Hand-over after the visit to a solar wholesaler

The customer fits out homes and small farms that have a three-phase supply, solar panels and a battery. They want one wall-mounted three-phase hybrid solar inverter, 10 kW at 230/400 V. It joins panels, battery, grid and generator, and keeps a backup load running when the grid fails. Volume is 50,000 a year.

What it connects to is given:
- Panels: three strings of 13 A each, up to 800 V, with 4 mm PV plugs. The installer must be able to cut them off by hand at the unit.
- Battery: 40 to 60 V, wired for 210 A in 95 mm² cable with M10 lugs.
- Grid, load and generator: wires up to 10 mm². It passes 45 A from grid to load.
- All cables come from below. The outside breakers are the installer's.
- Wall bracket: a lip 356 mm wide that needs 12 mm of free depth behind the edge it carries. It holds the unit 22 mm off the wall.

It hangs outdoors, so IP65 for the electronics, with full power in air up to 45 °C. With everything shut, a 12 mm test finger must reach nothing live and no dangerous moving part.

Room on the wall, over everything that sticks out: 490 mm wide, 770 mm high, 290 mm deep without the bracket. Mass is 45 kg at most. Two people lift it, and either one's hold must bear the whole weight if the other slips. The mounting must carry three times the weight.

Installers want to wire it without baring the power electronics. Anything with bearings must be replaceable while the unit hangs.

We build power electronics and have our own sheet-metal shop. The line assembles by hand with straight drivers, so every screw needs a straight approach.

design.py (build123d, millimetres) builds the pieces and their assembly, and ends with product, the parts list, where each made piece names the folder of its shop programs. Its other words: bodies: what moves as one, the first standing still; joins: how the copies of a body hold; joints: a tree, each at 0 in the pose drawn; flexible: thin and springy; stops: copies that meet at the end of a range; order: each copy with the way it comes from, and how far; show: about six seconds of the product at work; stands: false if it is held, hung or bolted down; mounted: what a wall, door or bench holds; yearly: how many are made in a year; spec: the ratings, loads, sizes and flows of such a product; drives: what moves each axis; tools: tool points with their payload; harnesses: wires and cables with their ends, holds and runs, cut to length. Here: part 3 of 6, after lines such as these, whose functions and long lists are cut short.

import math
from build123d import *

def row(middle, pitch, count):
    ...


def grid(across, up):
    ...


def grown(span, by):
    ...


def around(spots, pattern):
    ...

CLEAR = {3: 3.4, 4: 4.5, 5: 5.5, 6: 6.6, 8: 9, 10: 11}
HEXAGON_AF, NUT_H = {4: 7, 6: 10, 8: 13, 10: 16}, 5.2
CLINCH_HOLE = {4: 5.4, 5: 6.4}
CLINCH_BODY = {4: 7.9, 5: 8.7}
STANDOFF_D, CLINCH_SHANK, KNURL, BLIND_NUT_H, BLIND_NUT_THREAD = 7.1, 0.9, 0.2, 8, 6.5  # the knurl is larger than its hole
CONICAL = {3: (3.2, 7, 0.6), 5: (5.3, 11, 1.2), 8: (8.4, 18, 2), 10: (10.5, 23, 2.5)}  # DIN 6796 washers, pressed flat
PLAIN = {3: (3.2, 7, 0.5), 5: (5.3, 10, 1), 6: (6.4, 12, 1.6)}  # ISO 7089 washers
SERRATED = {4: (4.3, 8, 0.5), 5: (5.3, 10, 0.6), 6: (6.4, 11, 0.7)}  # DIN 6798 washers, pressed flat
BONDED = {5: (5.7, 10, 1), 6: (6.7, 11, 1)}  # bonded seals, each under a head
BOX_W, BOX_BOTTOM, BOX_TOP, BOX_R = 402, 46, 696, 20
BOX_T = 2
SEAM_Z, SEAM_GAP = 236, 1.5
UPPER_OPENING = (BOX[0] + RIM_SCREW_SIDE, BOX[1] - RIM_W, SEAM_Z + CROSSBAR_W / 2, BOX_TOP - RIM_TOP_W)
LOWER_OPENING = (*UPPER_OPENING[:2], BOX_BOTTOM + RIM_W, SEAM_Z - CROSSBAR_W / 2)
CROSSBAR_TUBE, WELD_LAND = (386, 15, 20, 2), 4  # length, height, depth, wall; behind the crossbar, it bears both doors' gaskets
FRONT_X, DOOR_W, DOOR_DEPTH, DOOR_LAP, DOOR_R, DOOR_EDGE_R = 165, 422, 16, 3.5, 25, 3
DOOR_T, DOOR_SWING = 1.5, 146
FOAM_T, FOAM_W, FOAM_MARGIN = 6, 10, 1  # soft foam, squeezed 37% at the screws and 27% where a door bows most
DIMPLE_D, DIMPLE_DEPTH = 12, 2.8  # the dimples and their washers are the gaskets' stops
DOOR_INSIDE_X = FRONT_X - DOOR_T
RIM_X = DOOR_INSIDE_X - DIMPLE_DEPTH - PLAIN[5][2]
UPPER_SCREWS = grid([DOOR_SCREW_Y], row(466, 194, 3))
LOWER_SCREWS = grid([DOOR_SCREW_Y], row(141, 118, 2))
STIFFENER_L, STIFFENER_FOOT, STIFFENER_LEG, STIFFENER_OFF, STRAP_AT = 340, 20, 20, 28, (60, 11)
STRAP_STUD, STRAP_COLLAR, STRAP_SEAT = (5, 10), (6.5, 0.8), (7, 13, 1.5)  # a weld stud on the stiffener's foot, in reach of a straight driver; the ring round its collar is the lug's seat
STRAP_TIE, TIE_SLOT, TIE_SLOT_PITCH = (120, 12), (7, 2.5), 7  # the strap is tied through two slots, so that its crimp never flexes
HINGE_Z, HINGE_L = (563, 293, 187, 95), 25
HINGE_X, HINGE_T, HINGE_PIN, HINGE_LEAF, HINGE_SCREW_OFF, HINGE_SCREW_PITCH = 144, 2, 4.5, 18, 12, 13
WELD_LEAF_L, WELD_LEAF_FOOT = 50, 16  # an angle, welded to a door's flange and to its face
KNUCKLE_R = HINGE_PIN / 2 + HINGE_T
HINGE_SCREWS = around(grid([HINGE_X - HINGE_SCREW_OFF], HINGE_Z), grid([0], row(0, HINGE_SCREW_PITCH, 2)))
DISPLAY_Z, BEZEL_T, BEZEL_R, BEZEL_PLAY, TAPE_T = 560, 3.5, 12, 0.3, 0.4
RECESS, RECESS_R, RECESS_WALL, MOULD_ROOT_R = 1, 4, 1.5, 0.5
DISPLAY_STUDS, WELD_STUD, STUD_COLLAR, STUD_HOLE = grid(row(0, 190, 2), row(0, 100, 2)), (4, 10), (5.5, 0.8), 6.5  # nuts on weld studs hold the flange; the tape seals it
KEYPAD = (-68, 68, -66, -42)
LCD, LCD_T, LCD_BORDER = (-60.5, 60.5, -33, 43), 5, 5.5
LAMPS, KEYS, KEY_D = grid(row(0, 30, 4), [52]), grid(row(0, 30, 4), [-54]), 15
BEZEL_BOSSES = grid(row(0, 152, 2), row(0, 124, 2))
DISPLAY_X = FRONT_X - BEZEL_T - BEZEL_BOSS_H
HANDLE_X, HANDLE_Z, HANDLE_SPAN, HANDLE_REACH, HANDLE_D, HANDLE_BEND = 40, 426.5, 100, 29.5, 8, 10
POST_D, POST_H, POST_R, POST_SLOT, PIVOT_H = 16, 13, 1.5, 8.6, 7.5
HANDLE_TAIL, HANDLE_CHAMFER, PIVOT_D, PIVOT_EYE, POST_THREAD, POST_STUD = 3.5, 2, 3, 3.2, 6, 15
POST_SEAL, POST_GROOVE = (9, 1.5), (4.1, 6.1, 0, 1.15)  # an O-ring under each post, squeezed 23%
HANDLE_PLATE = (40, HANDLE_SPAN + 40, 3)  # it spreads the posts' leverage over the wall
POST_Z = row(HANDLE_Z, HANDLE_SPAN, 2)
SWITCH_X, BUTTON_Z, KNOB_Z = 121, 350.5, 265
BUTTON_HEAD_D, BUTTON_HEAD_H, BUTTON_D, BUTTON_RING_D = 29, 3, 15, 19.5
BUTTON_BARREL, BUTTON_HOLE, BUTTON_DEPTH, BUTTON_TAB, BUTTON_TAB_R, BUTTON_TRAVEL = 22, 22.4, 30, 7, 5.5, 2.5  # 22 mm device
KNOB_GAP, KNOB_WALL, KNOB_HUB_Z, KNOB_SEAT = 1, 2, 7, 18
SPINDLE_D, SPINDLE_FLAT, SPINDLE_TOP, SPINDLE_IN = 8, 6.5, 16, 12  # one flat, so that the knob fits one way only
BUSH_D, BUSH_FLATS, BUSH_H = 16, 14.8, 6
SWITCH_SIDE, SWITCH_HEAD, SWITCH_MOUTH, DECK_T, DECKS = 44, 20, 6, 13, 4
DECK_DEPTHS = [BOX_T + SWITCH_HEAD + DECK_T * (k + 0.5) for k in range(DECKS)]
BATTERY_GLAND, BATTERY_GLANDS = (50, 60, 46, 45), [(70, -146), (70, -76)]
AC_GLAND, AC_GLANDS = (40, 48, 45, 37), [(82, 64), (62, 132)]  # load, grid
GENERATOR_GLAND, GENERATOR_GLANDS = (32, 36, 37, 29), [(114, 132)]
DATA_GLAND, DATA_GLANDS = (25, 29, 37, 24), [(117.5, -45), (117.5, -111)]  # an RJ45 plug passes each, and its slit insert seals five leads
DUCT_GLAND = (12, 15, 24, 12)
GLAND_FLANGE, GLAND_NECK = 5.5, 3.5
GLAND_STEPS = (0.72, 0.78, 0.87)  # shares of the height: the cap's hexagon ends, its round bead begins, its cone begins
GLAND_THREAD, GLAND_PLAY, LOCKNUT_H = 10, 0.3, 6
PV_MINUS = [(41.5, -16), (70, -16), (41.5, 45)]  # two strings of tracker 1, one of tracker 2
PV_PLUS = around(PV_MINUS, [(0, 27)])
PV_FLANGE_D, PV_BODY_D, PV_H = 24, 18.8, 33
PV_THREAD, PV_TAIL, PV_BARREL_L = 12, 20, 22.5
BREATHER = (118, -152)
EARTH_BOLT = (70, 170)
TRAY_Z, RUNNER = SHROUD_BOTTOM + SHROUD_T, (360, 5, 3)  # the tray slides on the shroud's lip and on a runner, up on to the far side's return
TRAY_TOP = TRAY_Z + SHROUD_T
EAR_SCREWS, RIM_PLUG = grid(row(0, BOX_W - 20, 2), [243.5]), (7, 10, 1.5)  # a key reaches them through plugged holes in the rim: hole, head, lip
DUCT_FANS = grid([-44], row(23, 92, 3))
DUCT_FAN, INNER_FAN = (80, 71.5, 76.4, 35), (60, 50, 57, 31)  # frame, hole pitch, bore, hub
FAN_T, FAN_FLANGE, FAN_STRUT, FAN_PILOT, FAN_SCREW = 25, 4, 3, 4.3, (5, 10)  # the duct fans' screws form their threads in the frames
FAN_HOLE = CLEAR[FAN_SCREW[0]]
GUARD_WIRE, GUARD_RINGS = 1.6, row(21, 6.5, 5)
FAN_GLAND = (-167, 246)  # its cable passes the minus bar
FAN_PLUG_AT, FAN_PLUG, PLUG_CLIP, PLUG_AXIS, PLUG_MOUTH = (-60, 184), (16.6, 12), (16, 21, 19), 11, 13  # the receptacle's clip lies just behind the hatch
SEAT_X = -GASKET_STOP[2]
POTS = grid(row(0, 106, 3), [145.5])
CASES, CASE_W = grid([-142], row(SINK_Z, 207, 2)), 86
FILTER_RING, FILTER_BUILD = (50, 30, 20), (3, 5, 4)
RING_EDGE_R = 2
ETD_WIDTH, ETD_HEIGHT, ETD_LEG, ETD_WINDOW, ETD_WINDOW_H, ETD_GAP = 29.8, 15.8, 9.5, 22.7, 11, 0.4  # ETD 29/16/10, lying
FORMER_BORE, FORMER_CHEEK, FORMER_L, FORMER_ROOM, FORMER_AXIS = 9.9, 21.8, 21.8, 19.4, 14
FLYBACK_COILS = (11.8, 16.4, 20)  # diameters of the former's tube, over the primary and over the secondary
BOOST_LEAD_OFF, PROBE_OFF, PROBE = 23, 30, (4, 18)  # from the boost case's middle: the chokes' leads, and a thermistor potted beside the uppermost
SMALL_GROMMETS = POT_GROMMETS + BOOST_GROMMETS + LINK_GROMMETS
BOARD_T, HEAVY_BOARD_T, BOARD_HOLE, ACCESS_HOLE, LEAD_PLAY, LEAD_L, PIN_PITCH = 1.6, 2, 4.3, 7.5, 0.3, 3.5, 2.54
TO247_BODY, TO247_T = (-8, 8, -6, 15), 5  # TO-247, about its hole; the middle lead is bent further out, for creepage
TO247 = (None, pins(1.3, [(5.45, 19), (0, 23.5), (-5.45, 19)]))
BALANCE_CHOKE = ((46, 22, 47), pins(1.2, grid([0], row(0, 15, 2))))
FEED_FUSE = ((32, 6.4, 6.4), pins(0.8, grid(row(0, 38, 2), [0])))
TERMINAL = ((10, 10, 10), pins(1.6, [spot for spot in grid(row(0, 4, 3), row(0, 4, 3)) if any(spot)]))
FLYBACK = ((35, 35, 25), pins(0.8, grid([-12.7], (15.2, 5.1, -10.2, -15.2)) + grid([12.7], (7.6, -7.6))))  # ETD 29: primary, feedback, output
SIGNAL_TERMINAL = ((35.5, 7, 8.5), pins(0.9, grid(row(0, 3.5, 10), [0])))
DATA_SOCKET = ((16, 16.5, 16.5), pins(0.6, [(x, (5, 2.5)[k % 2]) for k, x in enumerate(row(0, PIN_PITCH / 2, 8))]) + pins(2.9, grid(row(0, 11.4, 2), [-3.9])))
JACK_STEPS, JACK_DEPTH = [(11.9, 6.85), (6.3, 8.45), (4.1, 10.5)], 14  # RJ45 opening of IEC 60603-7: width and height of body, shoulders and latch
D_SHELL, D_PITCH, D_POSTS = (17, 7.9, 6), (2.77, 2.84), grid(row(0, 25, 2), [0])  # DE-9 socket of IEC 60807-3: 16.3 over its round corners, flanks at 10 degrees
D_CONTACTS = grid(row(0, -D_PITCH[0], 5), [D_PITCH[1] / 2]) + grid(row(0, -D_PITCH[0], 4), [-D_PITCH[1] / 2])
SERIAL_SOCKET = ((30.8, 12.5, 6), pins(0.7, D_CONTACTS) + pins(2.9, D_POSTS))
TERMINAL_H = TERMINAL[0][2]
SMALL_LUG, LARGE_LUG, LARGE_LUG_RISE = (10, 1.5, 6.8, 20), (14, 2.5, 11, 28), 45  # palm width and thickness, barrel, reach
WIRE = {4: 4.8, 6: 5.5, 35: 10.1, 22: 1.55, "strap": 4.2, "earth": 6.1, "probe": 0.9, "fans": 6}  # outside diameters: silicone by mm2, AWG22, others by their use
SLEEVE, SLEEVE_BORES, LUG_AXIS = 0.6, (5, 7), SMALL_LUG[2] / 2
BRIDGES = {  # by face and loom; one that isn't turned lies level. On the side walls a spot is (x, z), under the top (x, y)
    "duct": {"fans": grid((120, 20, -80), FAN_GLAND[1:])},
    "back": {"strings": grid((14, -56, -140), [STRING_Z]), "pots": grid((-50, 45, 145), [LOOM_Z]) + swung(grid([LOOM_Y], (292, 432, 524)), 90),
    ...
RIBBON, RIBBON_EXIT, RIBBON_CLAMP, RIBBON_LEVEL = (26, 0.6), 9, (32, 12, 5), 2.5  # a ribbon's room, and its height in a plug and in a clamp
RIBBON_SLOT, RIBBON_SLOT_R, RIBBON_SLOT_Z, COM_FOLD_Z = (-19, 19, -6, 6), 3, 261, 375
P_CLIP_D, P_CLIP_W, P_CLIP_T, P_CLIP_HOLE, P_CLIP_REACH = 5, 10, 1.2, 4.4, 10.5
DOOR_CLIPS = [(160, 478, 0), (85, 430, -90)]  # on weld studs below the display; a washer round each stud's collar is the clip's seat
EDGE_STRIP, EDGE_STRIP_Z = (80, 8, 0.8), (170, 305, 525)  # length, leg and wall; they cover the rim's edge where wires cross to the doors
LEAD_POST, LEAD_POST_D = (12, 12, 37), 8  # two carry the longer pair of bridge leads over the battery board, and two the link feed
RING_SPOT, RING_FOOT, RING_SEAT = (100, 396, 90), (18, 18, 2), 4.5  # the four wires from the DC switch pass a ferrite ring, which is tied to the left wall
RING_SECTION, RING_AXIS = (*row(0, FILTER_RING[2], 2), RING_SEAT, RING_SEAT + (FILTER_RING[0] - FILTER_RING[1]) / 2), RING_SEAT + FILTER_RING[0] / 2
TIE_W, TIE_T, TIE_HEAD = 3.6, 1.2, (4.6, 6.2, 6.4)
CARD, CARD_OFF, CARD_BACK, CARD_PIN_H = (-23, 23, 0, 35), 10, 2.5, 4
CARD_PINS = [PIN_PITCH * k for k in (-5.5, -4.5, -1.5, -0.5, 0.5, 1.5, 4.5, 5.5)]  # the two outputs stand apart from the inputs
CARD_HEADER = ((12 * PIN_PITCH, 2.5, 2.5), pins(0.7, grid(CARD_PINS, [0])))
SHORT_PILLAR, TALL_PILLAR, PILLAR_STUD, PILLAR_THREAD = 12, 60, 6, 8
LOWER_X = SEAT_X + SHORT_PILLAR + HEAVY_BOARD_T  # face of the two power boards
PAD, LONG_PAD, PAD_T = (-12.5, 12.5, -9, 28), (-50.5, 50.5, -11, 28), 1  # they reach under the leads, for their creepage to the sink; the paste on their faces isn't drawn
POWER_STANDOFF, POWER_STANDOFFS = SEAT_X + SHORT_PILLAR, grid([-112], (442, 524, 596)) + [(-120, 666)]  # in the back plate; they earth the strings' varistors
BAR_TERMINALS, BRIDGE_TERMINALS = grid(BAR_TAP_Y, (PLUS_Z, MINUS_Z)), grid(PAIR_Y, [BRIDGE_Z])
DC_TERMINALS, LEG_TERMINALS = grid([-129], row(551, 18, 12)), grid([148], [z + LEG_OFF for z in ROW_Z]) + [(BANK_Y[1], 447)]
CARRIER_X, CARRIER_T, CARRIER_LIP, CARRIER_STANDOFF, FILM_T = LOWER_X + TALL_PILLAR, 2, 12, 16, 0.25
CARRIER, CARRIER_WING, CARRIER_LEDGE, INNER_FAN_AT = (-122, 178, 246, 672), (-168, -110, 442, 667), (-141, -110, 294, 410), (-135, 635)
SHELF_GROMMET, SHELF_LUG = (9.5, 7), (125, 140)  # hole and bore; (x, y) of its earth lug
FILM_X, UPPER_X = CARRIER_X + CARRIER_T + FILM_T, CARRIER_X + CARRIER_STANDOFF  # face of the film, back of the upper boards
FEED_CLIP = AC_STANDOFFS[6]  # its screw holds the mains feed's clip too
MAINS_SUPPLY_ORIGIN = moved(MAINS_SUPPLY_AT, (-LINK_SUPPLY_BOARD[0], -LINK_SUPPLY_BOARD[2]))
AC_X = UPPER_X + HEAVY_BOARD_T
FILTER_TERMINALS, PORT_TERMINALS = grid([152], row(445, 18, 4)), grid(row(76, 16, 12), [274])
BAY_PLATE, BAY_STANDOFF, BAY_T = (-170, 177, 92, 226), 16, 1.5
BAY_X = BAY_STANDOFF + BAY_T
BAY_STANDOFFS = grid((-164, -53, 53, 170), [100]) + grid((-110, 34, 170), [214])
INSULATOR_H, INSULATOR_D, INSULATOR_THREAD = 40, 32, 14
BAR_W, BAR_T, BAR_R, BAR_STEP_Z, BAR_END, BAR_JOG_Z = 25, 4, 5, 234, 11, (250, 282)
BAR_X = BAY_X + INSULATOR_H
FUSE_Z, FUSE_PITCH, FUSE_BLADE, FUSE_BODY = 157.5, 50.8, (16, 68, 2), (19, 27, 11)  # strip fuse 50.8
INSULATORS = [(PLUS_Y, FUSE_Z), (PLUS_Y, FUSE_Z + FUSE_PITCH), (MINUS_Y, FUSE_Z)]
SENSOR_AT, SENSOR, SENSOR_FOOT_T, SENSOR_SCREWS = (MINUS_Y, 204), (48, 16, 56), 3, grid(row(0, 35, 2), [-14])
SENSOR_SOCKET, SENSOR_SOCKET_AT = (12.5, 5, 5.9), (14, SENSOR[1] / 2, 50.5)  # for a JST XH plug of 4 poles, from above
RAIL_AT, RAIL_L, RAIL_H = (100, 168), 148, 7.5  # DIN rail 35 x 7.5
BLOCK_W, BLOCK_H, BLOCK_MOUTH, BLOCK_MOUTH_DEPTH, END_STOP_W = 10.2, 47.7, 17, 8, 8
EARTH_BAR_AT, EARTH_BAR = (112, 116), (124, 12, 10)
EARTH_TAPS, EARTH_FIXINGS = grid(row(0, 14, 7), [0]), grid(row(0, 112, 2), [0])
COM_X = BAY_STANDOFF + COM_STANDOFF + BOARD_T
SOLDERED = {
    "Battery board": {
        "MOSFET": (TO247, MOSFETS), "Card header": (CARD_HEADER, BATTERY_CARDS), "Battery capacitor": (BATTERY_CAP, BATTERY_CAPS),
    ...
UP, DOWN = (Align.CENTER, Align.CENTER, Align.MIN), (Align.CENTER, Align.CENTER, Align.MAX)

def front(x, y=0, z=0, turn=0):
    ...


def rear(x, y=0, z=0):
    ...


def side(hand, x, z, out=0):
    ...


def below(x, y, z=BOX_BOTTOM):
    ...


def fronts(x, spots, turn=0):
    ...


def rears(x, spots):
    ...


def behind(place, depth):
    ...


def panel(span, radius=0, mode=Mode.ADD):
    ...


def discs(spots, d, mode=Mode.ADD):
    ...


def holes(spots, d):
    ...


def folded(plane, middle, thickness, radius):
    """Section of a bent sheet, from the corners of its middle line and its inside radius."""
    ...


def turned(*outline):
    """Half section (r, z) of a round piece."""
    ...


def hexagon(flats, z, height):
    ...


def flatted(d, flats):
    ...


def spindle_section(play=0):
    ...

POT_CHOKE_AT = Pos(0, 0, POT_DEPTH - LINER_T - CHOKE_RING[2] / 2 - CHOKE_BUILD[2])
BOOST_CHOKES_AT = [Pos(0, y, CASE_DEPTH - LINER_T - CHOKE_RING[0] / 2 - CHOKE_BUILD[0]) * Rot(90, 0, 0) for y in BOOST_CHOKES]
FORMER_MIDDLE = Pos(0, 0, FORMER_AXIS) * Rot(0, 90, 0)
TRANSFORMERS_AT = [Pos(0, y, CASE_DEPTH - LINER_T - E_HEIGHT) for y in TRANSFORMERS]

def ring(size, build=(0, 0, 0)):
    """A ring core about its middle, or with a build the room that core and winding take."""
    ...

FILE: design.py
# ================================================================ Bought units

def make_gland(size):
    """With its cap on; the insert stays shut until the installer pierces it."""
    thread, flats, height, nose = size
    cap, (waist, bead, cone) = GLAND_FLANGE + GLAND_NECK, (share * height for share in GLAND_STEPS)
    neck, bore = 0.46 * flats, 0.32 * thread
    with BuildPart() as gland:
        with BuildSketch(Plane.XZ) as section:
            Polygon((0, -GLAND_THREAD), (thread / 2, -GLAND_THREAD), (thread / 2, 1), (neck, 1), (neck, waist - 1), (flats / 2, bead), (flats / 2, cone), (nose / 2, height), (0, height), align=None)
            fillet(section.vertices().group_by(Axis.X)[-1], 2)
        revolve(axis=Axis.Z)
        add(hexagon(flats, 0, GLAND_FLANGE))
        add(hexagon(flats, cap, waist - cap))
        with Locations((0, 0, height)):
            Cylinder(bore, 3, align=DOWN, mode=Mode.SUBTRACT)
        with Locations((0, 0, -GLAND_THREAD)):
            Cylinder(bore, GLAND_THREAD + height - 12, align=UP, mode=Mode.SUBTRACT)
    return gland.part


def make_duct_gland():
    with BuildPart() as gland:
        add(make_gland(DUCT_GLAND))
        Hole(WIRE["fans"] / 2)
    return gland.part


def make_locknut(thread, flats, height=LOCKNUT_H):
    with BuildPart() as nut:
        add(hexagon(flats, 0, height))
        Hole(thread / 2)
    return nut.part


def pv_base():
    with BuildPart() as base:
        revolve(turned((0, 8 - PV_TAIL), (3, 8 - PV_TAIL), (3, -PV_TAIL), (PV_THREAD / 2, -PV_TAIL), (PV_THREAD / 2, 0), (PV_FLANGE_D / 2, 0), (PV_FLANGE_D / 2, GLAND_FLANGE),
                       (PV_BODY_D / 2, GLAND_FLANGE), (PV_BODY_D / 2, PV_H - PV_BARREL_L), (0, PV_H - PV_BARREL_L)), Axis.Z)
    return base.part


def make_pv_plus_connector():
    """PV female: barrel 8 with a step of 9.2, between two latch arms."""
    with BuildPart() as connector:
        add(pv_base())
        with Locations((0, 0, PV_H - PV_BARREL_L)):
            Cylinder(4.6, 4.5, align=UP)
            Cylinder(4, PV_BARREL_L, align=UP)
            with GridLocations(15.6, 0, 2, 1):
                Box(1.8, 4, PV_BARREL_L - 2, align=UP)
        with Locations((0, 0, PV_H - 7)), GridLocations(17.4, 0, 2, 1):
            Box(1.4, 4, 3, align=UP)
        with Locations((0, 0, PV_H)):
            Hole(2.1, 18)
    return connector.part


def make_pv_minus_connector():
    """PV male: mouth 9.7, bore 8.1, pin 4, and a window each side of the sleeve for the latch arms."""
    with BuildPart() as connector:
        add(pv_base())
        Cylinder(PV_BODY_D / 2, PV_H, align=UP)
        with Locations((0, 0, PV_H)):
            CounterBoreHole(4.05, 4.85, 5, 23)
            with GridLocations(14.6, 0, 2, 1):
                Box(2.4, 4.6, PV_BARREL_L - 1, align=DOWN, mode=Mode.SUBTRACT)
        with Locations((0, 0, PV_H - 13)), GridLocations(PV_BODY_D, 0, 2, 1):
            Box(4, 4.6, 7, align=DOWN, mode=Mode.SUBTRACT)
        Cylinder(2, PV_H - 14, align=UP)
    return connector.part


def make_breather():
    with BuildPart() as breather:
        add(hexagon(17, 0, GLAND_FLANGE))
        Cylinder(PV_THREAD / 2, GLAND_THREAD, align=DOWN)
        Cylinder(3.5, GLAND_THREAD, align=DOWN, mode=Mode.SUBTRACT)
    return breather.part


def make_grommet(size, flange=3):
    hole, bore, rim, lip = size[0] / 2, size[1] / 2, size[0] / 2 + flange, 2
    with BuildPart() as grommet:
        revolve(turned((bore, -lip), (rim, -lip), (rim, 0), (hole, 0), (hole, BOX_T), (rim, BOX_T), (rim, BOX_T + lip), (bore, BOX_T + lip)), Axis.Z)
    return grommet.part


def make_ribbon_grommet():
    """Its groove takes the carrier and the film; a ribbon's plug passes it edgewise."""
    grip, lip, wall = CARRIER_T + FILM_T, 1.5, 1.5
    with BuildPart() as grommet:
        with BuildSketch(Plane.XY.offset(-lip), Plane.XY.offset(grip)):
            panel(grown(RIBBON_SLOT, 2), RIBBON_SLOT_R + 2)
        extrude(amount=lip)
        with BuildSketch():
            panel(RIBBON_SLOT, RIBBON_SLOT_R)
        extrude(amount=grip)
        with BuildSketch():
            panel(grown(RIBBON_SLOT, -wall), RIBBON_SLOT_R - wall)
        extrude(amount=grip + lip, both=True, mode=Mode.SUBTRACT)
    return grommet.part


def make_rim_plug():
    hole, head, lip = RIM_PLUG
    with BuildPart() as plug:
        revolve(turned((0, -2 * lip), (hole / 2 - 0.5, -2 * lip), (hole / 2 + 0.7, 0), (hole / 2, 0), (hole / 2, BOX_T), (head / 2, BOX_T), (head / 2, BOX_T + lip), (0, BOX_T + lip)), Axis.Z)
    return plug.part


def make_button_body():
    with BuildPart() as body:
        Cylinder(BUTTON_HEAD_D / 2, BUTTON_HEAD_H, align=UP)
        fillet(body.edges().sort_by(Axis.Z)[-1], 2.5)
        Cylinder(BUTTON_BARREL / 2, 16, align=DOWN)
        Cylinder(BUTTON_BARREL / 2 - 1, BUTTON_DEPTH, align=DOWN)
        with Locations((0, 0, -BUTTON_DEPTH)), PolarLocations(BUTTON_TAB_R, 4):
            Box(0.5, 2.8, BUTTON_TAB, align=DOWN)
        with Locations((0, 0, BUTTON_HEAD_H)):
            CounterBoreHole(BUTTON_D / 2 + 0.1, BUTTON_RING_D / 2, 0.4, BUTTON_HEAD_H + BUTTON_TRAVEL)
    return body.part


def make_power_button():
    with BuildPart() as button:
        Cylinder(BUTTON_D / 2, BUTTON_HEAD_H + 0.3, align=UP)
        fillet(button.edges().sort_by(Axis.Z)[-1], 0.5)
    return button.part


def make_dc_switch():
    with BuildPart() as switch:
        with BuildSketch(Plane.XY.offset(-BOX_T)):  # spring and detent housing
            RectangleRounded(SWITCH_SIDE, SWITCH_SIDE, 4)
        extrude(amount=-SWITCH_HEAD)
        with Locations((0, 0, -BOX_T)):
            Box(SWITCH_SIDE - 6, SWITCH_SIDE - 6, SWITCH_HEAD + DECKS * DECK_T, align=DOWN)
        with Locations(*[(0, 0, -depth) for depth in DECK_DEPTHS]):
            Box(SWITCH_SIDE, SWITCH_SIDE, DECK_T - 1)
            with GridLocations(0, SWITCH_SIDE, 1, 2):
                Box(13, 2 * SWITCH_MOUTH, 7, mode=Mode.SUBTRACT)  # terminal mouths
        extrude(Pos(0, 0, -BOX_T) * flatted(BUSH_D, BUSH_FLATS), BOX_T + BUSH_H)
        with Locations((0, 0, BUSH_H)):
            Hole(SPINDLE_D / 2 + 0.05, BUSH_H + SPINDLE_IN)
    return switch.part


def make_dc_switch_spindle():
    with BuildPart() as spindle:
        with Locations((0, 0, -SPINDLE_IN)):
            Cylinder(SPINDLE_D / 2, SPINDLE_IN + BUSH_H, align=UP)
        extrude(spindle_section(), SPINDLE_TOP)
        with Locations((0, 0, SPINDLE_TOP)):
            Hole(1.5, 8)
    return spindle.part


def make_hinge_fixed_leaf():
    """The pin runs along y; the leaves lie on opposite sides of the knuckle."""
    with BuildPart() as leaf:
        with BuildSketch(Plane.XZ):
            Circle(KNUCKLE_R)
            panel((-HINGE_LEAF, 0, -KNUCKLE_R, HINGE_T - KNUCKLE_R))
        extrude(amount=HINGE_L / 2, both=True)
        Box(2 * KNUCKLE_R + 1, 0.4 * HINGE_L + 0.2, 2 * KNUCKLE_R, mode=Mode.SUBTRACT)
        Cylinder(HINGE_PIN / 2, HINGE_L, rotation=(90, 0, 0))
        with Locations(*grid([-HINGE_SCREW_OFF], row(0, HINGE_SCREW_PITCH, 2))):
            Hole(CLEAR[4] / 2)
    return leaf.part


def make_hinge_moving_leaf():
    neck, foot, level = KNUCKLE_R + 0.5, DOOR_INSIDE_X - HINGE_X - HINGE_T / 2, KNUCKLE_R - HINGE_T / 2
    middle = [(neck, level), (foot, level), (foot, KNUCKLE_R - WELD_LEAF_FOOT)]
    with BuildPart() as leaf:
        with BuildSketch(Plane.XZ):
            Circle(KNUCKLE_R - 0.3)
            panel((0, neck, KNUCKLE_R - HINGE_T, KNUCKLE_R))
            holes([(0, 0)], HINGE_PIN + 0.1)
        extrude(amount=0.2 * HINGE_L, both=True)
        extrude(folded(Plane.XZ, middle, HINGE_T, HINGE_T), WELD_LEAF_L / 2, both=True)
    return leaf.part


def make_fan_frame(size):
    frame_side, pitch, bore, hub = size
    with BuildPart() as frame:
        with BuildSketch(Plane.XY, Plane.XY.offset(FAN_T - FAN_FLANGE)):
            RectangleRounded(frame_side, frame_side, 4)
            holes(grid(row(0, pitch, 2), row(0, pitch, 2)), FAN_PILOT)
        extrude(amount=FAN_FLANGE)
        Cylinder(frame_side / 2 - 0.2, FAN_T, align=UP)
        Hole(bore / 2)
        Cylinder(hub / 2, FAN_STRUT, align=UP)  # the motor's base, on the outlet side
        with PolarLocations((bore + hub) / 4, 4):
            Box((bore - hub) / 2 + 1.5, 4, FAN_STRUT, align=UP)
    return frame.part


def make_fan_rotor(size):
    _, _, bore, hub = size
    low, high, tip = FAN_STRUT + 0.4, FAN_T - 0.5, bore / 2 - 1
    with BuildPart() as blade:
        for r, lean in ((hub / 2 - 0.6, math.radians(48)), (tip + 2, math.radians(28))):
            half = 0.45 * (high - low) / math.sin(lean)
            with BuildSketch(Plane((r, 0, (low + high) / 2), (0, math.cos(lean), math.sin(lean)), (1, 0, 0))):
                with BuildLine():
                    ThreePointArc((-half, 0), (0, 0.14 * half + 1), (half, 0))
                    ThreePointArc((half, 0), (0, 0.14 * half), (-half, 0))
                make_face()
        loft()
        with Locations((0, 0, low)):
            Cylinder(tip, high - low, align=UP, mode=Mode.INTERSECT)
    with BuildPart() as rotor:
        with Locations((0, 0, low)):
            Cylinder(hub / 2, high - low, align=UP)
        fillet(rotor.edges().sort_by(Axis.Z)[-1], 1.3)
        with PolarLocations(0, 7):
            add(blade.part)
    return rotor.part


def make_fan_guard():
    reach = DUCT_FAN[1] / math.sqrt(2)
    with BuildPart() as guard:
        with Locations((0, 0, 1.25 * GUARD_WIRE)):
            for r in GUARD_RINGS:
                Torus(r, GUARD_WIRE / 2)
        with Locations((0, 0, GUARD_WIRE / 2)):
            with PolarLocations((reach + GUARD_RINGS[0] - 2) / 2, 4, 45):
                Cylinder(0.45 * GUARD_WIRE, reach - GUARD_RINGS[0] + 2, rotation=(0, 90, 0))
            with PolarLocations(reach, 4, 45):
                Cylinder(FAN_HOLE / 2 + GUARD_WIRE, GUARD_WIRE)
                Hole(FAN_HOLE / 2)
    return guard.part


def make_lcd():
    with BuildPart() as lcd:
        with BuildSketch():
            panel(LCD, 1)
        extrude(amount=-LCD_T)
    return lcd.part


def make_keypad():
    with BuildPart() as keypad:
        with BuildSketch():
            panel(KEYPAD, RECESS_R)
        extrude(amount=0.6 * RECESS)
        with BuildSketch():
            discs(KEYS, KEY_D)
        extrude(amount=RECESS)
    return keypad.part


def bent_lead(x, middle, width, thickness):
    extrude(folded(Plane.YZ.offset(x), middle, thickness, thickness), width / 2, both=True)


def make_transistor():
    """TO-247, its leads bent up through the board."""
    level, top = TO247_T / 2, SHORT_PILLAR + HEAVY_BOARD_T - PAD_T + 1
    with BuildPart() as device:
        with BuildSketch():
            panel(TO247_BODY)
            holes([(0, 0)], 3.6)
        extrude(amount=TO247_T)
        for (x, reach), width in TO247[1]:
            bent_lead(x, [(TO247_BODY[3], level), (reach, level), (reach, top)], width, 0.6)
    return device.part


def leads(part, up=0):
    for spot, d in part[1]:
        with Locations((*spot, up)):
            Cylinder(d / 2, LEAD_L + up, align=DOWN)


def make_card_header():
    with BuildPart() as header:
        Box(*CARD_HEADER[0], align=UP)
        for x in CARD_PINS:
            bent_lead(x, [(0, -LEAD_L), (0, CARD_PIN_H), (-CARD_BACK - BOARD_T - 1, CARD_PIN_H)], 0.64, 0.64)
    return header.part


def make_feed_fuse():
    (length, d, _), (((reach, _), wire), _) = FEED_FUSE
    with BuildPart() as fuse:
        with Locations(Pos(0, 0, d / 2) * Rot(0, 90, 0)):
            Cylinder(d / 2, length)
        with BuildLine(Plane.XZ):
            FilletPolyline((reach, -LEAD_L), (reach, d / 2), (-reach, d / 2), (-reach, -LEAD_L), radius=2 * wire)
        with BuildSketch(Plane.XY.offset(-LEAD_L)):
            discs([(reach, 0)], wire)
        sweep()
    return fuse.part


def make_can(part):
    d, height = part[0]
    with BuildPart() as can:
        Cylinder(d / 2, height, align=UP)
        fillet(can.edges().sort_by(Axis.Z)[-1], 1)
        leads(part)
    return can.part


def make_block(part):
    with BuildPart() as block:
        Box(*part[0], align=UP)
        leads(part)
    return block.part


def make_balance_choke():
    d, width, height = BALANCE_CHOKE[0]
    with BuildPart() as choke:
        Box(d / 2, width, 3, align=UP)
        with Locations(Pos(0, 0, height - d / 2) * Rot(90, 0, 0)):
            add(ring((d, d / 3, width - 1)))
        leads(BALANCE_CHOKE)
    return choke.part


def make_choke_thermistor():
    with BuildPart() as probe:
        Cylinder(PROBE[0] / 4, PROBE[1], align=UP)
        with Locations((0, 0, PROBE[1])):
            Cylinder(PROBE[0] / 2, PROBE[1] / 2, align=DOWN)
    return probe.part


def make_flyback_former():
    width, length, _ = FLYBACK[0]
    with BuildPart() as former:
        with GridLocations((width + FORMER_ROOM) / 2, 0, 2, 1):  # pin rails, on which the core lies
            Box((width - FORMER_ROOM) / 2, length, FORMER_AXIS - ETD_LEG / 2, align=UP)
        with Locations(FORMER_MIDDLE):
            Cylinder(FORMER_CHEEK / 2, FORMER_L)
            Cylinder(FORMER_CHEEK / 2, FORMER_ROOM, mode=Mode.SUBTRACT)
            Cylinder(FLYBACK_COILS[0] / 2, FORMER_ROOM)
            Cylinder(FORMER_BORE / 2, FORMER_L, mode=Mode.SUBTRACT)
        leads(FLYBACK)
    return former.part


def make_flyback_core():
    """The faces of its outer legs lie on z = 0; the middle leg is shorter by half the gap."""
    with BuildPart() as core:
        Box(ETD_LEG, ETD_WIDTH, ETD_HEIGHT, align=UP)
        Cylinder(ETD_WINDOW / 2, ETD_WINDOW_H, align=UP, mode=Mode.SUBTRACT)
        with Locations((0, 0, ETD_GAP / 2)):
            Cylinder(ETD_LEG / 2 - 0.05, ETD_WINDOW_H, align=UP)
    return core.part


def make_data_socket():
    with BuildPart() as socket:
        add(make_block(DATA_SOCKET))
        with BuildSketch(Plane.XY.offset(DATA_SOCKET[0][2])), Locations((0, 4.5)):
            for step in JACK_STEPS:
                Rectangle(*step, align=(Align.CENTER, Align.MAX))
        extrude(amount=-JACK_DEPTH, mode=Mode.SUBTRACT)
    return socket.part


def make_serial_socket():
    """The posts take the plug's 4-40 screws."""
    face, (width, depth, height) = SERIAL_SOCKET[0][2], D_SHELL
    with BuildPart() as socket:
        add(make_block(SERIAL_SOCKET))
        with BuildSketch(Plane.XY.offset(face)) as shell:
            Trapezoid(width, depth, 80, rotation=180)
            fillet(shell.vertices(), 2.5)
            holes(D_CONTACTS, 1.1)
        extrude(amount=height)
        with BuildSketch(Plane.XY.offset(face)), Locations(*D_POSTS):
            RegularPolygon(2.4, 6, major_radius=False, rotation=30)
            Circle(1.4, mode=Mode.SUBTRACT)
        extrude(amount=height - 1)
    return socket.part


def make_signal_terminal():
    (_, depth, height), poles = SIGNAL_TERMINAL
    with BuildPart() as terminal:
        add(make_block(SIGNAL_TERMINAL))
        with Locations(*[(*spot, height) for spot, _ in poles]):
            Hole(1.3, 2)
            with Locations((0, -depth / 2, 3 - height)):
                Box(2.2, depth, 2.6, mode=Mode.SUBTRACT)
    return terminal.part


def make_varistor(part):
    d, thickness, _ = part[0]
    with BuildPart() as varistor:
        with Locations((0, 0, d / 2)):
            Cylinder(d / 2, thickness, rotation=(90, 0, 0))
        leads(part, d / 4)
    return varistor.part


def make_board_terminal():
    with BuildPart() as terminal:
        add(make_block(TERMINAL))
        Hole(2.5)
    return terminal.part


def make_lug(size, stud=5):
    width, thickness, barrel, reach = size
    with BuildPart() as lug:
        with BuildSketch():
            Circle(width / 2)
            panel((0, 0.6 * reach, -0.4 * barrel, 0.4 * barrel))
            holes([(0, 0)], PLAIN[stud][0])
        extrude(amount=thickness)
        with Locations(Pos(reach, 0, barrel / 2 + 0.1) * Rot(0, 90, 0)):
            Cylinder(barrel / 2, reach / 2, align=DOWN)
    return lug.part


LARGE_LUG_NECK = Pos(LARGE_LUG[0] / 2 + LARGE_LUG[1], 0, 0) * Rot(0, -LARGE_LUG_RISE, 0)
LARGE_LUG_MOUTH = LARGE_LUG_NECK * Pos(LARGE_LUG[3] - LARGE_LUG[0] / 2, 0, LARGE_LUG[2] / 2 + 0.1)


def make_angled_lug():
    width, thickness, barrel, reach = LARGE_LUG
    with BuildPart() as lug:
        with BuildSketch():
            Circle(width / 2)
            panel((0, LARGE_LUG_NECK.position.X, -0.4 * barrel, 0.4 * barrel))
            holes([(0, 0)], PLAIN[5][0])
        extrude(amount=thickness)
        with Locations(LARGE_LUG_NECK):
            Box(reach / 3, 0.8 * barrel, thickness, align=(Align.MIN, Align.CENTER, Align.MIN))
        with Locations(LARGE_LUG_MOUTH * Rot(0, 90, 0)):
            Cylinder(barrel / 2, reach / 2, align=DOWN)
    return lug.part


def make_harness_clip():
    """About its screw, as that squeezes its legs together."""
    outside = P_CLIP_D / 2 + P_CLIP_T
    with BuildPart() as band:
        with BuildSketch(Plane.XZ):
            panel((-P_CLIP_REACH, P_CLIP_W / 2, 0, 2 * P_CLIP_T))
            discs([(-P_CLIP_REACH, outside)], 2 * outside)
            holes([(-P_CLIP_REACH, outside)], P_CLIP_D)
        extrude(amount=P_CLIP_W / 2, both=True)
        fillet(band.edges().filter_by(Axis.Z).group_by(Axis.X)[-1], 0.4 * P_CLIP_W)
        Hole(P_CLIP_HOLE / 2)
    return band.part


def make_edge_strip():
    """Its leg sticks to the rim's back, and its lip ends short of the door's gasket."""
    length, leg, wall = EDGE_STRIP
    with BuildPart() as strip:
        with BuildSketch() as section:
            panel((-wall, BOX_T + wall, -wall, wall))
            fillet(section.vertices().group_by(Axis.Y)[0], wall)
            panel((-wall, 0, 0, leg))
            panel((0, BOX_T, 0, leg), mode=Mode.SUBTRACT)
        extrude(amount=length / 2, both=True)
    return strip.part


def make_ribbon_clamp():
    """With its lid snapped shut."""
    with BuildPart() as clamp:
        Box(*RIBBON_CLAMP, align=UP)
        chamfer(clamp.edges().filter_by(Axis.Y).group_by(Axis.Z)[-1], 1)
        with Locations((0, 0, RIBBON_LEVEL)):
            Box(RIBBON[0], RIBBON_CLAMP[1], RIBBON[1], mode=Mode.SUBTRACT)
    return clamp.part


def make_plug_clip():
    with BuildPart() as holder:
        Box(*PLUG_CLIP, align=UP)
        chamfer(holder.edges().filter_by(Axis.X).group_by(Axis.Z)[-1], 1.5)
        with Locations((0, 0, PLUG_AXIS)):
            Box(PLUG_CLIP[0], *FAN_PLUG, mode=Mode.SUBTRACT)
            Box(PLUG_CLIP[0], FAN_PLUG[0] - 3, PLUG_CLIP[2], align=UP, mode=Mode.SUBTRACT)
    return holder.part


def make_lead_post():
    length, width, height = LEAD_POST
    with BuildPart() as post:
        Cylinder(LEAD_POST_D / 2, height, align=UP)
        with Locations((0, 0, height)):
            Box(length, width, 8, align=DOWN)
        fillet(post.edges().filter_by(Axis.Y).group_by(Axis.Z)[-1], 1.5)
        with Locations((0, 0, height - 2.5)):
            Box(5.5, width, 2.5, align=DOWN, mode=Mode.SUBTRACT)
        Cylinder(2, PILLAR_THREAD, align=UP, mode=Mode.SUBTRACT)
    return post.part


def make_ring_mount():
    bridge = FILTER_RING[2] - 2 * RING_EDGE_R
    with BuildPart() as mount:
        Box(*RING_FOOT, align=UP)
        Box(bridge, 2 * TIE_W, RING_SEAT, align=UP)
        with Locations((0, 0, RING_FOOT[2])):
            Box(bridge, TIE_W + 0.2, TIE_T, align=UP, mode=Mode.SUBTRACT)
    return mount.part


def make_ring_tie():
    """As it lies round the ring's section and the bridge of its mount, its tail cut off."""
    loop = (*RING_SECTION[:2], RING_FOOT[2] + TIE_T, RING_SECTION[3])
    with BuildPart() as tie:
        with BuildSketch(Plane.XZ):
            panel(grown(loop, TIE_T), RING_EDGE_R + TIE_T)
            panel(loop, RING_EDGE_R, Mode.SUBTRACT)
        extrude(amount=TIE_W / 2, both=True)
        with Locations((loop[1] + TIE_HEAD[0] / 2, 0, sum(RING_SECTION[2:]) / 2)):
            Box(*TIE_HEAD)
    return tie.part


def make_insulator(d):
    with BuildPart() as insulator:
        Cylinder(0.4 * INSULATOR_D, INSULATOR_H, align=UP)
        with BuildSketch(Plane.XY.offset(0.3 * INSULATOR_H)):
            RegularPolygon(INSULATOR_D / 2, 8, rotation=22.5)
        extrude(amount=0.4 * INSULATOR_H)
        with Locations((0, 0, 0), (0, 0, INSULATOR_H)):
            Cylinder(d / 2, 2 * INSULATOR_THREAD, mode=Mode.SUBTRACT)
    return insulator.part


def make_fuse():
    with BuildPart() as fuse:
        with BuildSketch():
            RectangleRounded(*FUSE_BLADE[:2], 3)
            holes(grid([0], row(0, FUSE_PITCH, 2)), 8.7)
        extrude(amount=FUSE_BLADE[2])
        with Locations((0, 0, 1 - BAR_T)):
            Box(*FUSE_BODY, align=UP)
    return fuse.part


def make_current_sensor():
    with BuildPart() as sensor:
        Box(*SENSOR, align=UP)
        with BuildSketch():
            panel((-SENSOR[0] / 2, SENSOR[0] / 2, SENSOR_SCREWS[0][1] - 5, 0))
            holes(SENSOR_SCREWS, CLEAR[4])
        extrude(amount=SENSOR_FOOT_T)
        with Locations((0, 0, INSULATOR_H + BAR_T / 2)):
            Box(BAR_W + 2, SENSOR[1], BAR_T + 2, mode=Mode.SUBTRACT)
        with Locations(SENSOR_SOCKET_AT):
            Box(*SENSOR_SOCKET, align=(Align.CENTER, Align.MAX, Align.CENTER), mode=Mode.SUBTRACT)
    return sensor.part


def make_din_rail():
    """DIN rail: 35 over the lips, trough 27, 1 thick."""
    lip = RAIL_H - 0.5
    with BuildPart() as rail:
        extrude(folded(Plane.YZ, [(-17.5, lip), (-13, lip), (-13, 0.5), (13, 0.5), (13, lip), (17.5, lip)], 1, 0.8), RAIL_L / 2, both=True)
        with BuildSketch(), GridLocations(25, 0, 5, 1):
            SlotOverall(15, 5.3)
        extrude(amount=1, mode=Mode.SUBTRACT)
    return rail.part


def rail_block(width, height):
    """DIN foot: its floor lies on the rail's lips at z = 0."""
    with BuildPart() as block:
        with BuildSketch(Plane.YZ):
            panel((-BLOCK_H / 2, BLOCK_H / 2, -5.5, height))
            panel((-16, 16, -5.5, 0), mode=Mode.SUBTRACT)
            panel((-17.6, 17.6, -1.2, 0), mode=Mode.SUBTRACT)
        extrude(amount=width / 2, both=True)
    return block.part


def make_rail_terminal():
    with BuildPart() as terminal:
        add(rail_block(BLOCK_W, 31.5))
        Box(BLOCK_W, 33.4, 42, align=UP)
        with Locations((0, 0, BLOCK_MOUTH)), GridLocations(0, BLOCK_H, 1, 2):
            Box(7, 2 * BLOCK_MOUTH_DEPTH, 8, mode=Mode.SUBTRACT)
        with Locations((0, 0, 42)), GridLocations(0, 20, 1, 2):
            Hole(3, 8)  # over the clamping screws
    return terminal.part

def make_end_stop():
    return rail_block(END_STOP_W, 28)


# ================================================================ Standard parts

def shank(d, length):
    with BuildPart() as body:
        Cylinder(d / 2, length, align=DOWN)
        chamfer(body.edges().sort_by(Axis.Z)[0], min(0.12 * d, 0.6))
    return body.part


def make_pan_screw(d, length):
    head, height = {2.9: (5.5, 2.4), 3: (5.6, 2.4), 4: (8, 3.1), 5: (9.5, 3.7)}[d]
    with BuildPart() as screw:
        Cylinder(head / 2, height, align=UP)
        chamfer(screw.edges().sort_by(Axis.Z)[-1], 0.4 * height)
        add(shank(d, length))
        with Locations((0, 0, height)), PolarLocations(0, 2, angular_range=180):
            Box(0.9 * d, 0.2 * d, height, mode=Mode.SUBTRACT)
    return screw.part


def make_washer_screw(d, length, washers=CONICAL, kind=make_pan_screw):
    """Its washer lies on z = 0."""
    _, outside, thickness = washers[d]
    with BuildPart() as screw:
        Cylinder(outside / 2, thickness, align=UP)
        with Locations((0, 0, thickness)):
            add(kind(d, length))
    return screw.part


def make_button_screw(d, length):
    head, height, key = {4: (7.6, 2.2, 2.5), 5: (9.5, 2.75, 3)}[d]
    with BuildPart() as screw:
        with BuildSketch(Plane.XZ):
            with BuildLine():
                Polyline((0.2 * head, height), (0, height), (0, 0), (head / 2, 0), (head / 2, 0.15 * height))
                RadiusArc((head / 2, 0.15 * height), (0.2 * head, height), -0.6 * head)
            make_face()
        revolve(axis=Axis.Z)
        add(shank(d, length))
        with BuildSketch(Plane.XY.offset(height)):
            RegularPolygon(key / 2, 6, major_radius=False)
        extrude(amount=-0.7 * height, mode=Mode.SUBTRACT)
    return screw.part


def make_bolt(d, length):
    with BuildPart() as bolt:
        add(hexagon(HEXAGON_AF[d], 0, {6: 4, 8: 5.3, 10: 6.4}[d]))
        add(shank(d, length))
    return bolt.part


def make_nut(d):
    return make_locknut(d, HEXAGON_AF[d], NUT_H)


def make_insert_nut():
    with BuildPart() as nut:
        Cylinder(4.7, 7, align=UP)
        chamfer(nut.edges().sort_by(Axis.Z)[-1], 0.7)
        add(make_nut(POST_THREAD))
        Hole(POST_THREAD / 2)
    return nut.part


def make_flange_nut():
    with BuildPart() as nut:
        Cylinder(5, 0.8, align=UP)
        add(hexagon(HEXAGON_AF[4], 0, 4))
        Cylinder(3.3, 5.8, align=UP)
        Hole(2)
    return nut.part


def make_weld_stud(size=WELD_STUD, collar=STUD_COLLAR):
    with BuildPart() as stud:
        add(shank(*size))
        Cylinder(collar[0] / 2, collar[1], align=DOWN)
    return stud.part


def make_o_ring(bore, cord):
    with BuildPart() as seal:
        Torus((bore + cord) / 2, cord / 2)
    return seal.part


def make_washer(bore, outside, thickness):
    with BuildPart() as washer:
        Cylinder(outside / 2, thickness, align=UP)
        Hole(bore / 2)
    return washer.part


def make_clinch_nut(d):
    with BuildPart() as nut:
        Cylinder(CLINCH_BODY[d] / 2, 2, align=UP)
        Cylinder(CLINCH_HOLE[d] / 2, CLINCH_SHANK, align=DOWN)
        Hole(d / 2)
    return nut.part


def make_blind_nut(d):
    """Closed, so that no water creeps in along the thread."""
    with BuildPart() as nut:
        Cylinder(CLINCH_BODY[d] / 2, BLIND_NUT_H, align=UP)
        Cylinder((CLINCH_HOLE[d] + KNURL) / 2, CLINCH_SHANK, align=DOWN)
        Cylinder(d / 2, 2 * BLIND_NUT_THREAD, mode=Mode.SUBTRACT)
    return nut.part


def make_standoff(length):
    return make_washer(4, STANDOFF_D, length)


def make_blind_standoff(length):
    with BuildPart() as standoff:
        Cylinder(STANDOFF_D / 2, length, align=UP)
        Cylinder((STANDOFF_D + KNURL) / 2, BOX_T, align=UP)
        with Locations((0, 0, length)):
            Hole(2, PILLAR_THREAD)
    return standoff.part


def make_pillar(length):
    with BuildPart() as pillar:
        add(hexagon(HEXAGON_AF[4], 0, length))
        add(shank(4, PILLAR_STUD))
        with Locations((0, 0, length)):
            Hole(2, PILLAR_THREAD)
    return pillar.part


def make_spring_pin():
    with BuildPart() as pin:
        Cylinder(PIVOT_D / 2, POST_D)
        chamfer(pin.edges().filter_by(GeomType.CIRCLE), 0.3)
        Hole(0.9)
    return pin.part


# ================================================================ Where the copies stand

def lugs(x, spots, way):
    return fronts(x + TERMINAL_H, spots, way)


def over(places, height):
    return [place * Pos(0, 0, height) for place in places]


UPPER_BOARDS = ("AC board", "Link supply board", "Mains supply board", "Supply board", "Control board")
BOARD_FACE = {"Battery board": front(LOWER_X), "Power board": front(LOWER_X), "AC board": front(AC_X), "Communication board": front(COM_X),
              "Display board": rear(DISPLAY_X - BOARD_T, 0, DISPLAY_Z), **dict.fromkeys(UPPER_BOARDS[1:], front(UPPER_X + BOARD_T)), "Mains supply board": front(UPPER_X + BOARD_T, *MAINS_SUPPLY_ORIGIN)}


def soldered(name, boards=SOLDERED):
    return [BOARD_FACE[on] * Pos(*spot[:2]) * Rot(0, 0, sum(spot[2:])) for on in boards if name in SOLDERED[on] for spot in SOLDERED[on][name][1]]


POT_AT, CASE_AT = rears(SEAT_X, POTS), rears(SEAT_X, CASES)
POST_AT = [side(hand, HANDLE_X, z) for hand in (-1, 1) for z in POST_Z]
BUTTON_AT, SWITCH_AT = side(-1, SWITCH_X, BUTTON_Z), side(-1, SWITCH_X, KNOB_Z)
TRANSFORMER_AT = [CASE_AT[0] * at for at in TRANSFORMERS_AT]
FLYBACK_AT = [at * FORMER_MIDDLE for at in soldered("Flyback former")]
INVERTER_CHOKE_AT, BOOST_CHOKE_AT = [at * POT_CHOKE_AT for at in POT_AT], [CASE_AT[1] * at for at in BOOST_CHOKES_AT]
OPENING_Y = (UPPER_OPENING[0] + UPPER_OPENING[1]) / 2
STIFFENER_AT = [rear(DOOR_INSIDE_X, OPENING_Y, SEAM_Z + STIFFENER_OFF), rear(DOOR_INSIDE_X, OPENING_Y, SEAM_Z - STIFFENER_OFF) * Rot(0, 0, 180)]
STRAP_STUD_AT = fronts(DOOR_INSIDE_X - DOOR_T, [(OPENING_Y + STRAP_AT[0], SEAM_Z + way * (STIFFENER_OFF + STRAP_AT[1])) for way in (1, -1)])
STRAP_LUG_AT = [behind(at, STRAP_SEAT[2]) for at in STRAP_STUD_AT]
STRAP_TIE_AT = [Pos(DOOR_INSIDE_X - STRAP_TIE[1], OPENING_Y + STRAP_TIE[0], SEAM_Z + way * (STIFFENER_OFF + DOOR_T + (WIRE["strap"] + SLEEVE) / 2)) for way in (1, -1)]
DC_LUG_AT, BRIDGE_LUG_AT = lugs(LOWER_X, DC_TERMINALS, 180), lugs(LOWER_X, BRIDGE_TERMINALS, 180)
LEG_LUG_AT = lugs(LOWER_X, LEG_TERMINALS[:3], 0) + lugs(LOWER_X, LEG_TERMINALS[3:], 15)
FILTER_LUG_AT, PORT_LUG_AT = lugs(AC_X, FILTER_TERMINALS, 0), lugs(AC_X, PORT_TERMINALS, -90)
LOWER_LUG_AT, UPPER_LUG_AT = DC_LUG_AT + LEG_LUG_AT, FILTER_LUG_AT + PORT_LUG_AT
EARTH_TAP_AT = fronts(BAY_X + EARTH_BAR[2], around([EARTH_BAR_AT], EARTH_TAPS), -90)
SHELF_LUG_AT = below(*SHELF_LUG, CARRIER[2])
EARTH_STRAP_AT = STRAP_LUG_AT + [SHELF_LUG_AT] + EARTH_TAP_AT[3:]
EARTH_WASHER_AT = over(EARTH_STRAP_AT, SMALL_LUG[1]) + EARTH_TAP_AT[:3]
FLOOR_Z = BOX_BOTTOM + BOX_T
EARTH_LUG_AT = Pos(*EARTH_BOLT, FLOOR_Z + SERRATED[6][2] + NUT_H) * Rot(0, 0, 180)
EARTH_NUT_SEATS = [Pos(*EARTH_BOLT, FLOOR_Z), *over([EARTH_LUG_AT], SMALL_LUG[1])]  # the first washer bites a bare patch of the floor; the lug lies between the nuts
FUSE_BOLT_AT = fronts(BAR_X + BAR_T + FUSE_BLADE[2], INSULATORS[:2])
INSULATOR_BOLT_AT = rears(BAY_STANDOFF, INSULATORS) + fronts(BAR_X + BAR_T, INSULATORS[2:])
DUCT_FAN_AT, INNER_FAN_PLACE = [below(*spot, TRAY_TOP + FAN_T) for spot in DUCT_FANS], front(CARRIER_X + CARRIER_T, *INNER_FAN_AT)
HINGE_AT = [side(1, HINGE_X, z, KNUCKLE_R) for z in HINGE_Z]


def under_floor(spots):
    return [below(*spot) for spot in spots]


def on_wall(hand, spots):
    return [behind(side(hand, *spot[:2]), BOX_T) * Rot(0, 0, sum(spot[2:])) for spot in spots]


def on_floor(spots):
    return [behind(at, BOX_T) for at in under_floor(spots)]


FACES = {"duct": lambda spots: rears(0, spots), "back": lambda spots: fronts(BOX_T, spots), "left": lambda spots: on_wall(-1, spots), "right": lambda spots: on_wall(1, spots),
         "top": lambda spots: [below(*spot, BOX_TOP - BOX_T) for spot in spots]}
BRIDGE_AT = {face: {loom: FACES[face](spots) for loom, spots in looms.items()} for face, looms in BRIDGES.items()}
RING_AT, = on_wall(-1, [RING_SPOT])
DOOR_CLIP_AT, FEED_CLIP_AT = [rear(DOOR_INSIDE_X - PLAIN[6][2], y, z) * Rot(0, 0, turn) for y, z, turn in DOOR_CLIPS], front(AC_X, *FEED_CLIP, 180)
AT = {
    "Box band": [Pos()],
    "Back plate": [front(0)],
    "Front rim": [front(RIM_X - BOX_T)],
    "Crossbar tube": [rear(RIM_X - BOX_T, 0, LOWER_OPENING[3] + WELD_LAND + CROSSBAR_TUBE[1] / 2)],
    "Rim nut": rears(RIM_X - BOX_T, UPPER_SCREWS + LOWER_SCREWS),
    "Edge strip": [Pos(RIM_X - BOX_T, UPPER_OPENING[1], z) for z in EDGE_STRIP_Z],
    "Rim plug": fronts(RIM_X - BOX_T, EAR_SCREWS),
    "Hinge nut": [behind(side(1, *spot), BOX_T) for spot in HINGE_SCREWS],
    "Bay standoff": fronts(0, BAY_STANDOFFS),
    "Power standoff": fronts(0, POWER_STANDOFFS),
    "Tray runner": [rear(0, 0, TRAY_Z - RUNNER[1] / 2)],
    "Large grommet": fronts(0, CASES[:1]),
    "Small grommet": fronts(0, SMALL_GROMMETS),
    "Tie bridge": [place for looms in BRIDGE_AT.values() for places in looms.values() for place in places],
    **dict.fromkeys(("Ring mount", "Ring tie"), [RING_AT]),
    "Battery gland": under_floor(BATTERY_GLANDS),
    "Battery gland nut": on_floor(BATTERY_GLANDS),
    "AC gland": under_floor(AC_GLANDS),
    "AC gland nut": on_floor(AC_GLANDS),
    "Generator gland": under_floor(GENERATOR_GLANDS),
    "Generator gland nut": on_floor(GENERATOR_GLANDS),
    "Data gland": under_floor(DATA_GLANDS),
    "Data gland nut": on_floor(DATA_GLANDS),
    "Duct gland": [rear(0, *FAN_GLAND)],
    "Duct gland nut": [front(BOX_T, *FAN_GLAND)],
    "PV plus connector": under_floor(PV_PLUS),
    "PV minus connector": under_floor(PV_MINUS),
    "Breather": under_floor([BREATHER]),
    "Panel nut": on_floor(PV_PLUS + PV_MINUS + [BREATHER]),
    "Earth washer": under_floor([EARTH_BOLT]),
    "Earth bolt": over(under_floor([EARTH_BOLT]), BONDED[6][2]),
    "Earth lug": [EARTH_LUG_AT],
    "Earth lock washer": EARTH_NUT_SEATS,
    "Earth nut": over(EARTH_NUT_SEATS, SERRATED[6][2]),
    "Handle": [side(hand, HANDLE_X, HANDLE_Z, PIVOT_H) for hand in (-1, 1)],
    "Handle post": POST_AT,
    "Handle pin": [at * Rot(90, 0, 0) for at in over(POST_AT, PIVOT_H)],
    "Post seal": over(POST_AT, POST_GROOVE[3] / 2),
    "Handle plate": [behind(side(hand, HANDLE_X, HANDLE_Z), BOX_T) for hand in (-1, 1)],
    "Post washer": [behind(at, BOX_T + HANDLE_PLATE[2]) for at in POST_AT],
    "Post nut": [behind(at, BOX_T + HANDLE_PLATE[2] + PLAIN[6][2]) for at in POST_AT],
    "Button body": [BUTTON_AT],
    "Power button": [BUTTON_AT],
    "Button nut": [behind(BUTTON_AT, BOX_T)],
    "DC switch": [SWITCH_AT],
    "DC switch spindle": [SWITCH_AT],
    "DC switch nut": [SWITCH_AT],
    "DC knob": [SWITCH_AT],
    "Knob screw": over([SWITCH_AT], KNOB_SEAT),

    "Upper door": [front(FRONT_X)],
    "Lower door": [front(FRONT_X)],
    "Door stiffener": STIFFENER_AT,
    "Upper door gasket": [front(DOOR_INSIDE_X - FOAM_T)],
    "Lower door gasket": [front(DOOR_INSIDE_X - FOAM_T)],
    "Door screw": fronts(FRONT_X - DIMPLE_DEPTH, UPPER_SCREWS + LOWER_SCREWS),
    "Door washer": fronts(RIM_X, UPPER_SCREWS + LOWER_SCREWS),
    "Hinge fixed leaf": HINGE_AT,
    "Hinge moving leaf": HINGE_AT,
    "Hinge screw": [side(1, *spot, HINGE_T) for spot in HINGE_SCREWS],
    "Strap nut": [behind(SHELF_LUG_AT, CARRIER_T)],
    "Strap stud": STRAP_STUD_AT,
    "Strap seat": [behind(at, 0) for at in STRAP_STUD_AT],
    "Stud nut": over(EARTH_WASHER_AT[:2], SERRATED[5][2]),
    "Earth strap lug": STRAP_LUG_AT + EARTH_TAP_AT[3:5],
    "Earth lead lug": [SHELF_LUG_AT] + EARTH_TAP_AT[5:],
    "Strap lock washer": EARTH_WASHER_AT,
    "Earth screw": over(EARTH_WASHER_AT[2:], SERRATED[5][2]),
    "Clip washer": over(DOOR_CLIP_AT, -PLAIN[6][2]),
    "Harness clip": DOOR_CLIP_AT + [FEED_CLIP_AT],
    "Display bezel": [front(FRONT_X, 0, DISPLAY_Z)],
    "Display stud": fronts(DOOR_INSIDE_X, around([(0, DISPLAY_Z)], DISPLAY_STUDS) + DOOR_CLIPS),
    "Display nut": rears(FRONT_X - BEZEL_T, around([(0, DISPLAY_Z)], DISPLAY_STUDS)) + over(DOOR_CLIP_AT, 2 * P_CLIP_T),
    "Display pane": [front(FRONT_X - RECESS, 0, DISPLAY_Z)],
    "Keypad": [front(FRONT_X - RECESS, 0, DISPLAY_Z)],
    "Bezel tape": [front(DOOR_INSIDE_X - TAPE_T, 0, DISPLAY_Z)],
    **{name: [front(FRONT_X - BEZEL_T - TAPE_T, 0, DISPLAY_Z)] for name in ("LCD tape", "LCD")},
    "Display board": [rear(DISPLAY_X, 0, DISPLAY_Z)],
    "Status LED": fronts(DISPLAY_X, around([(0, DISPLAY_Z)], LAMPS)),
    "Display screw": rears(DISPLAY_X - BOARD_T, around([(0, DISPLAY_Z)], BEZEL_BOSSES)),

    "Shroud band": [Pos()],
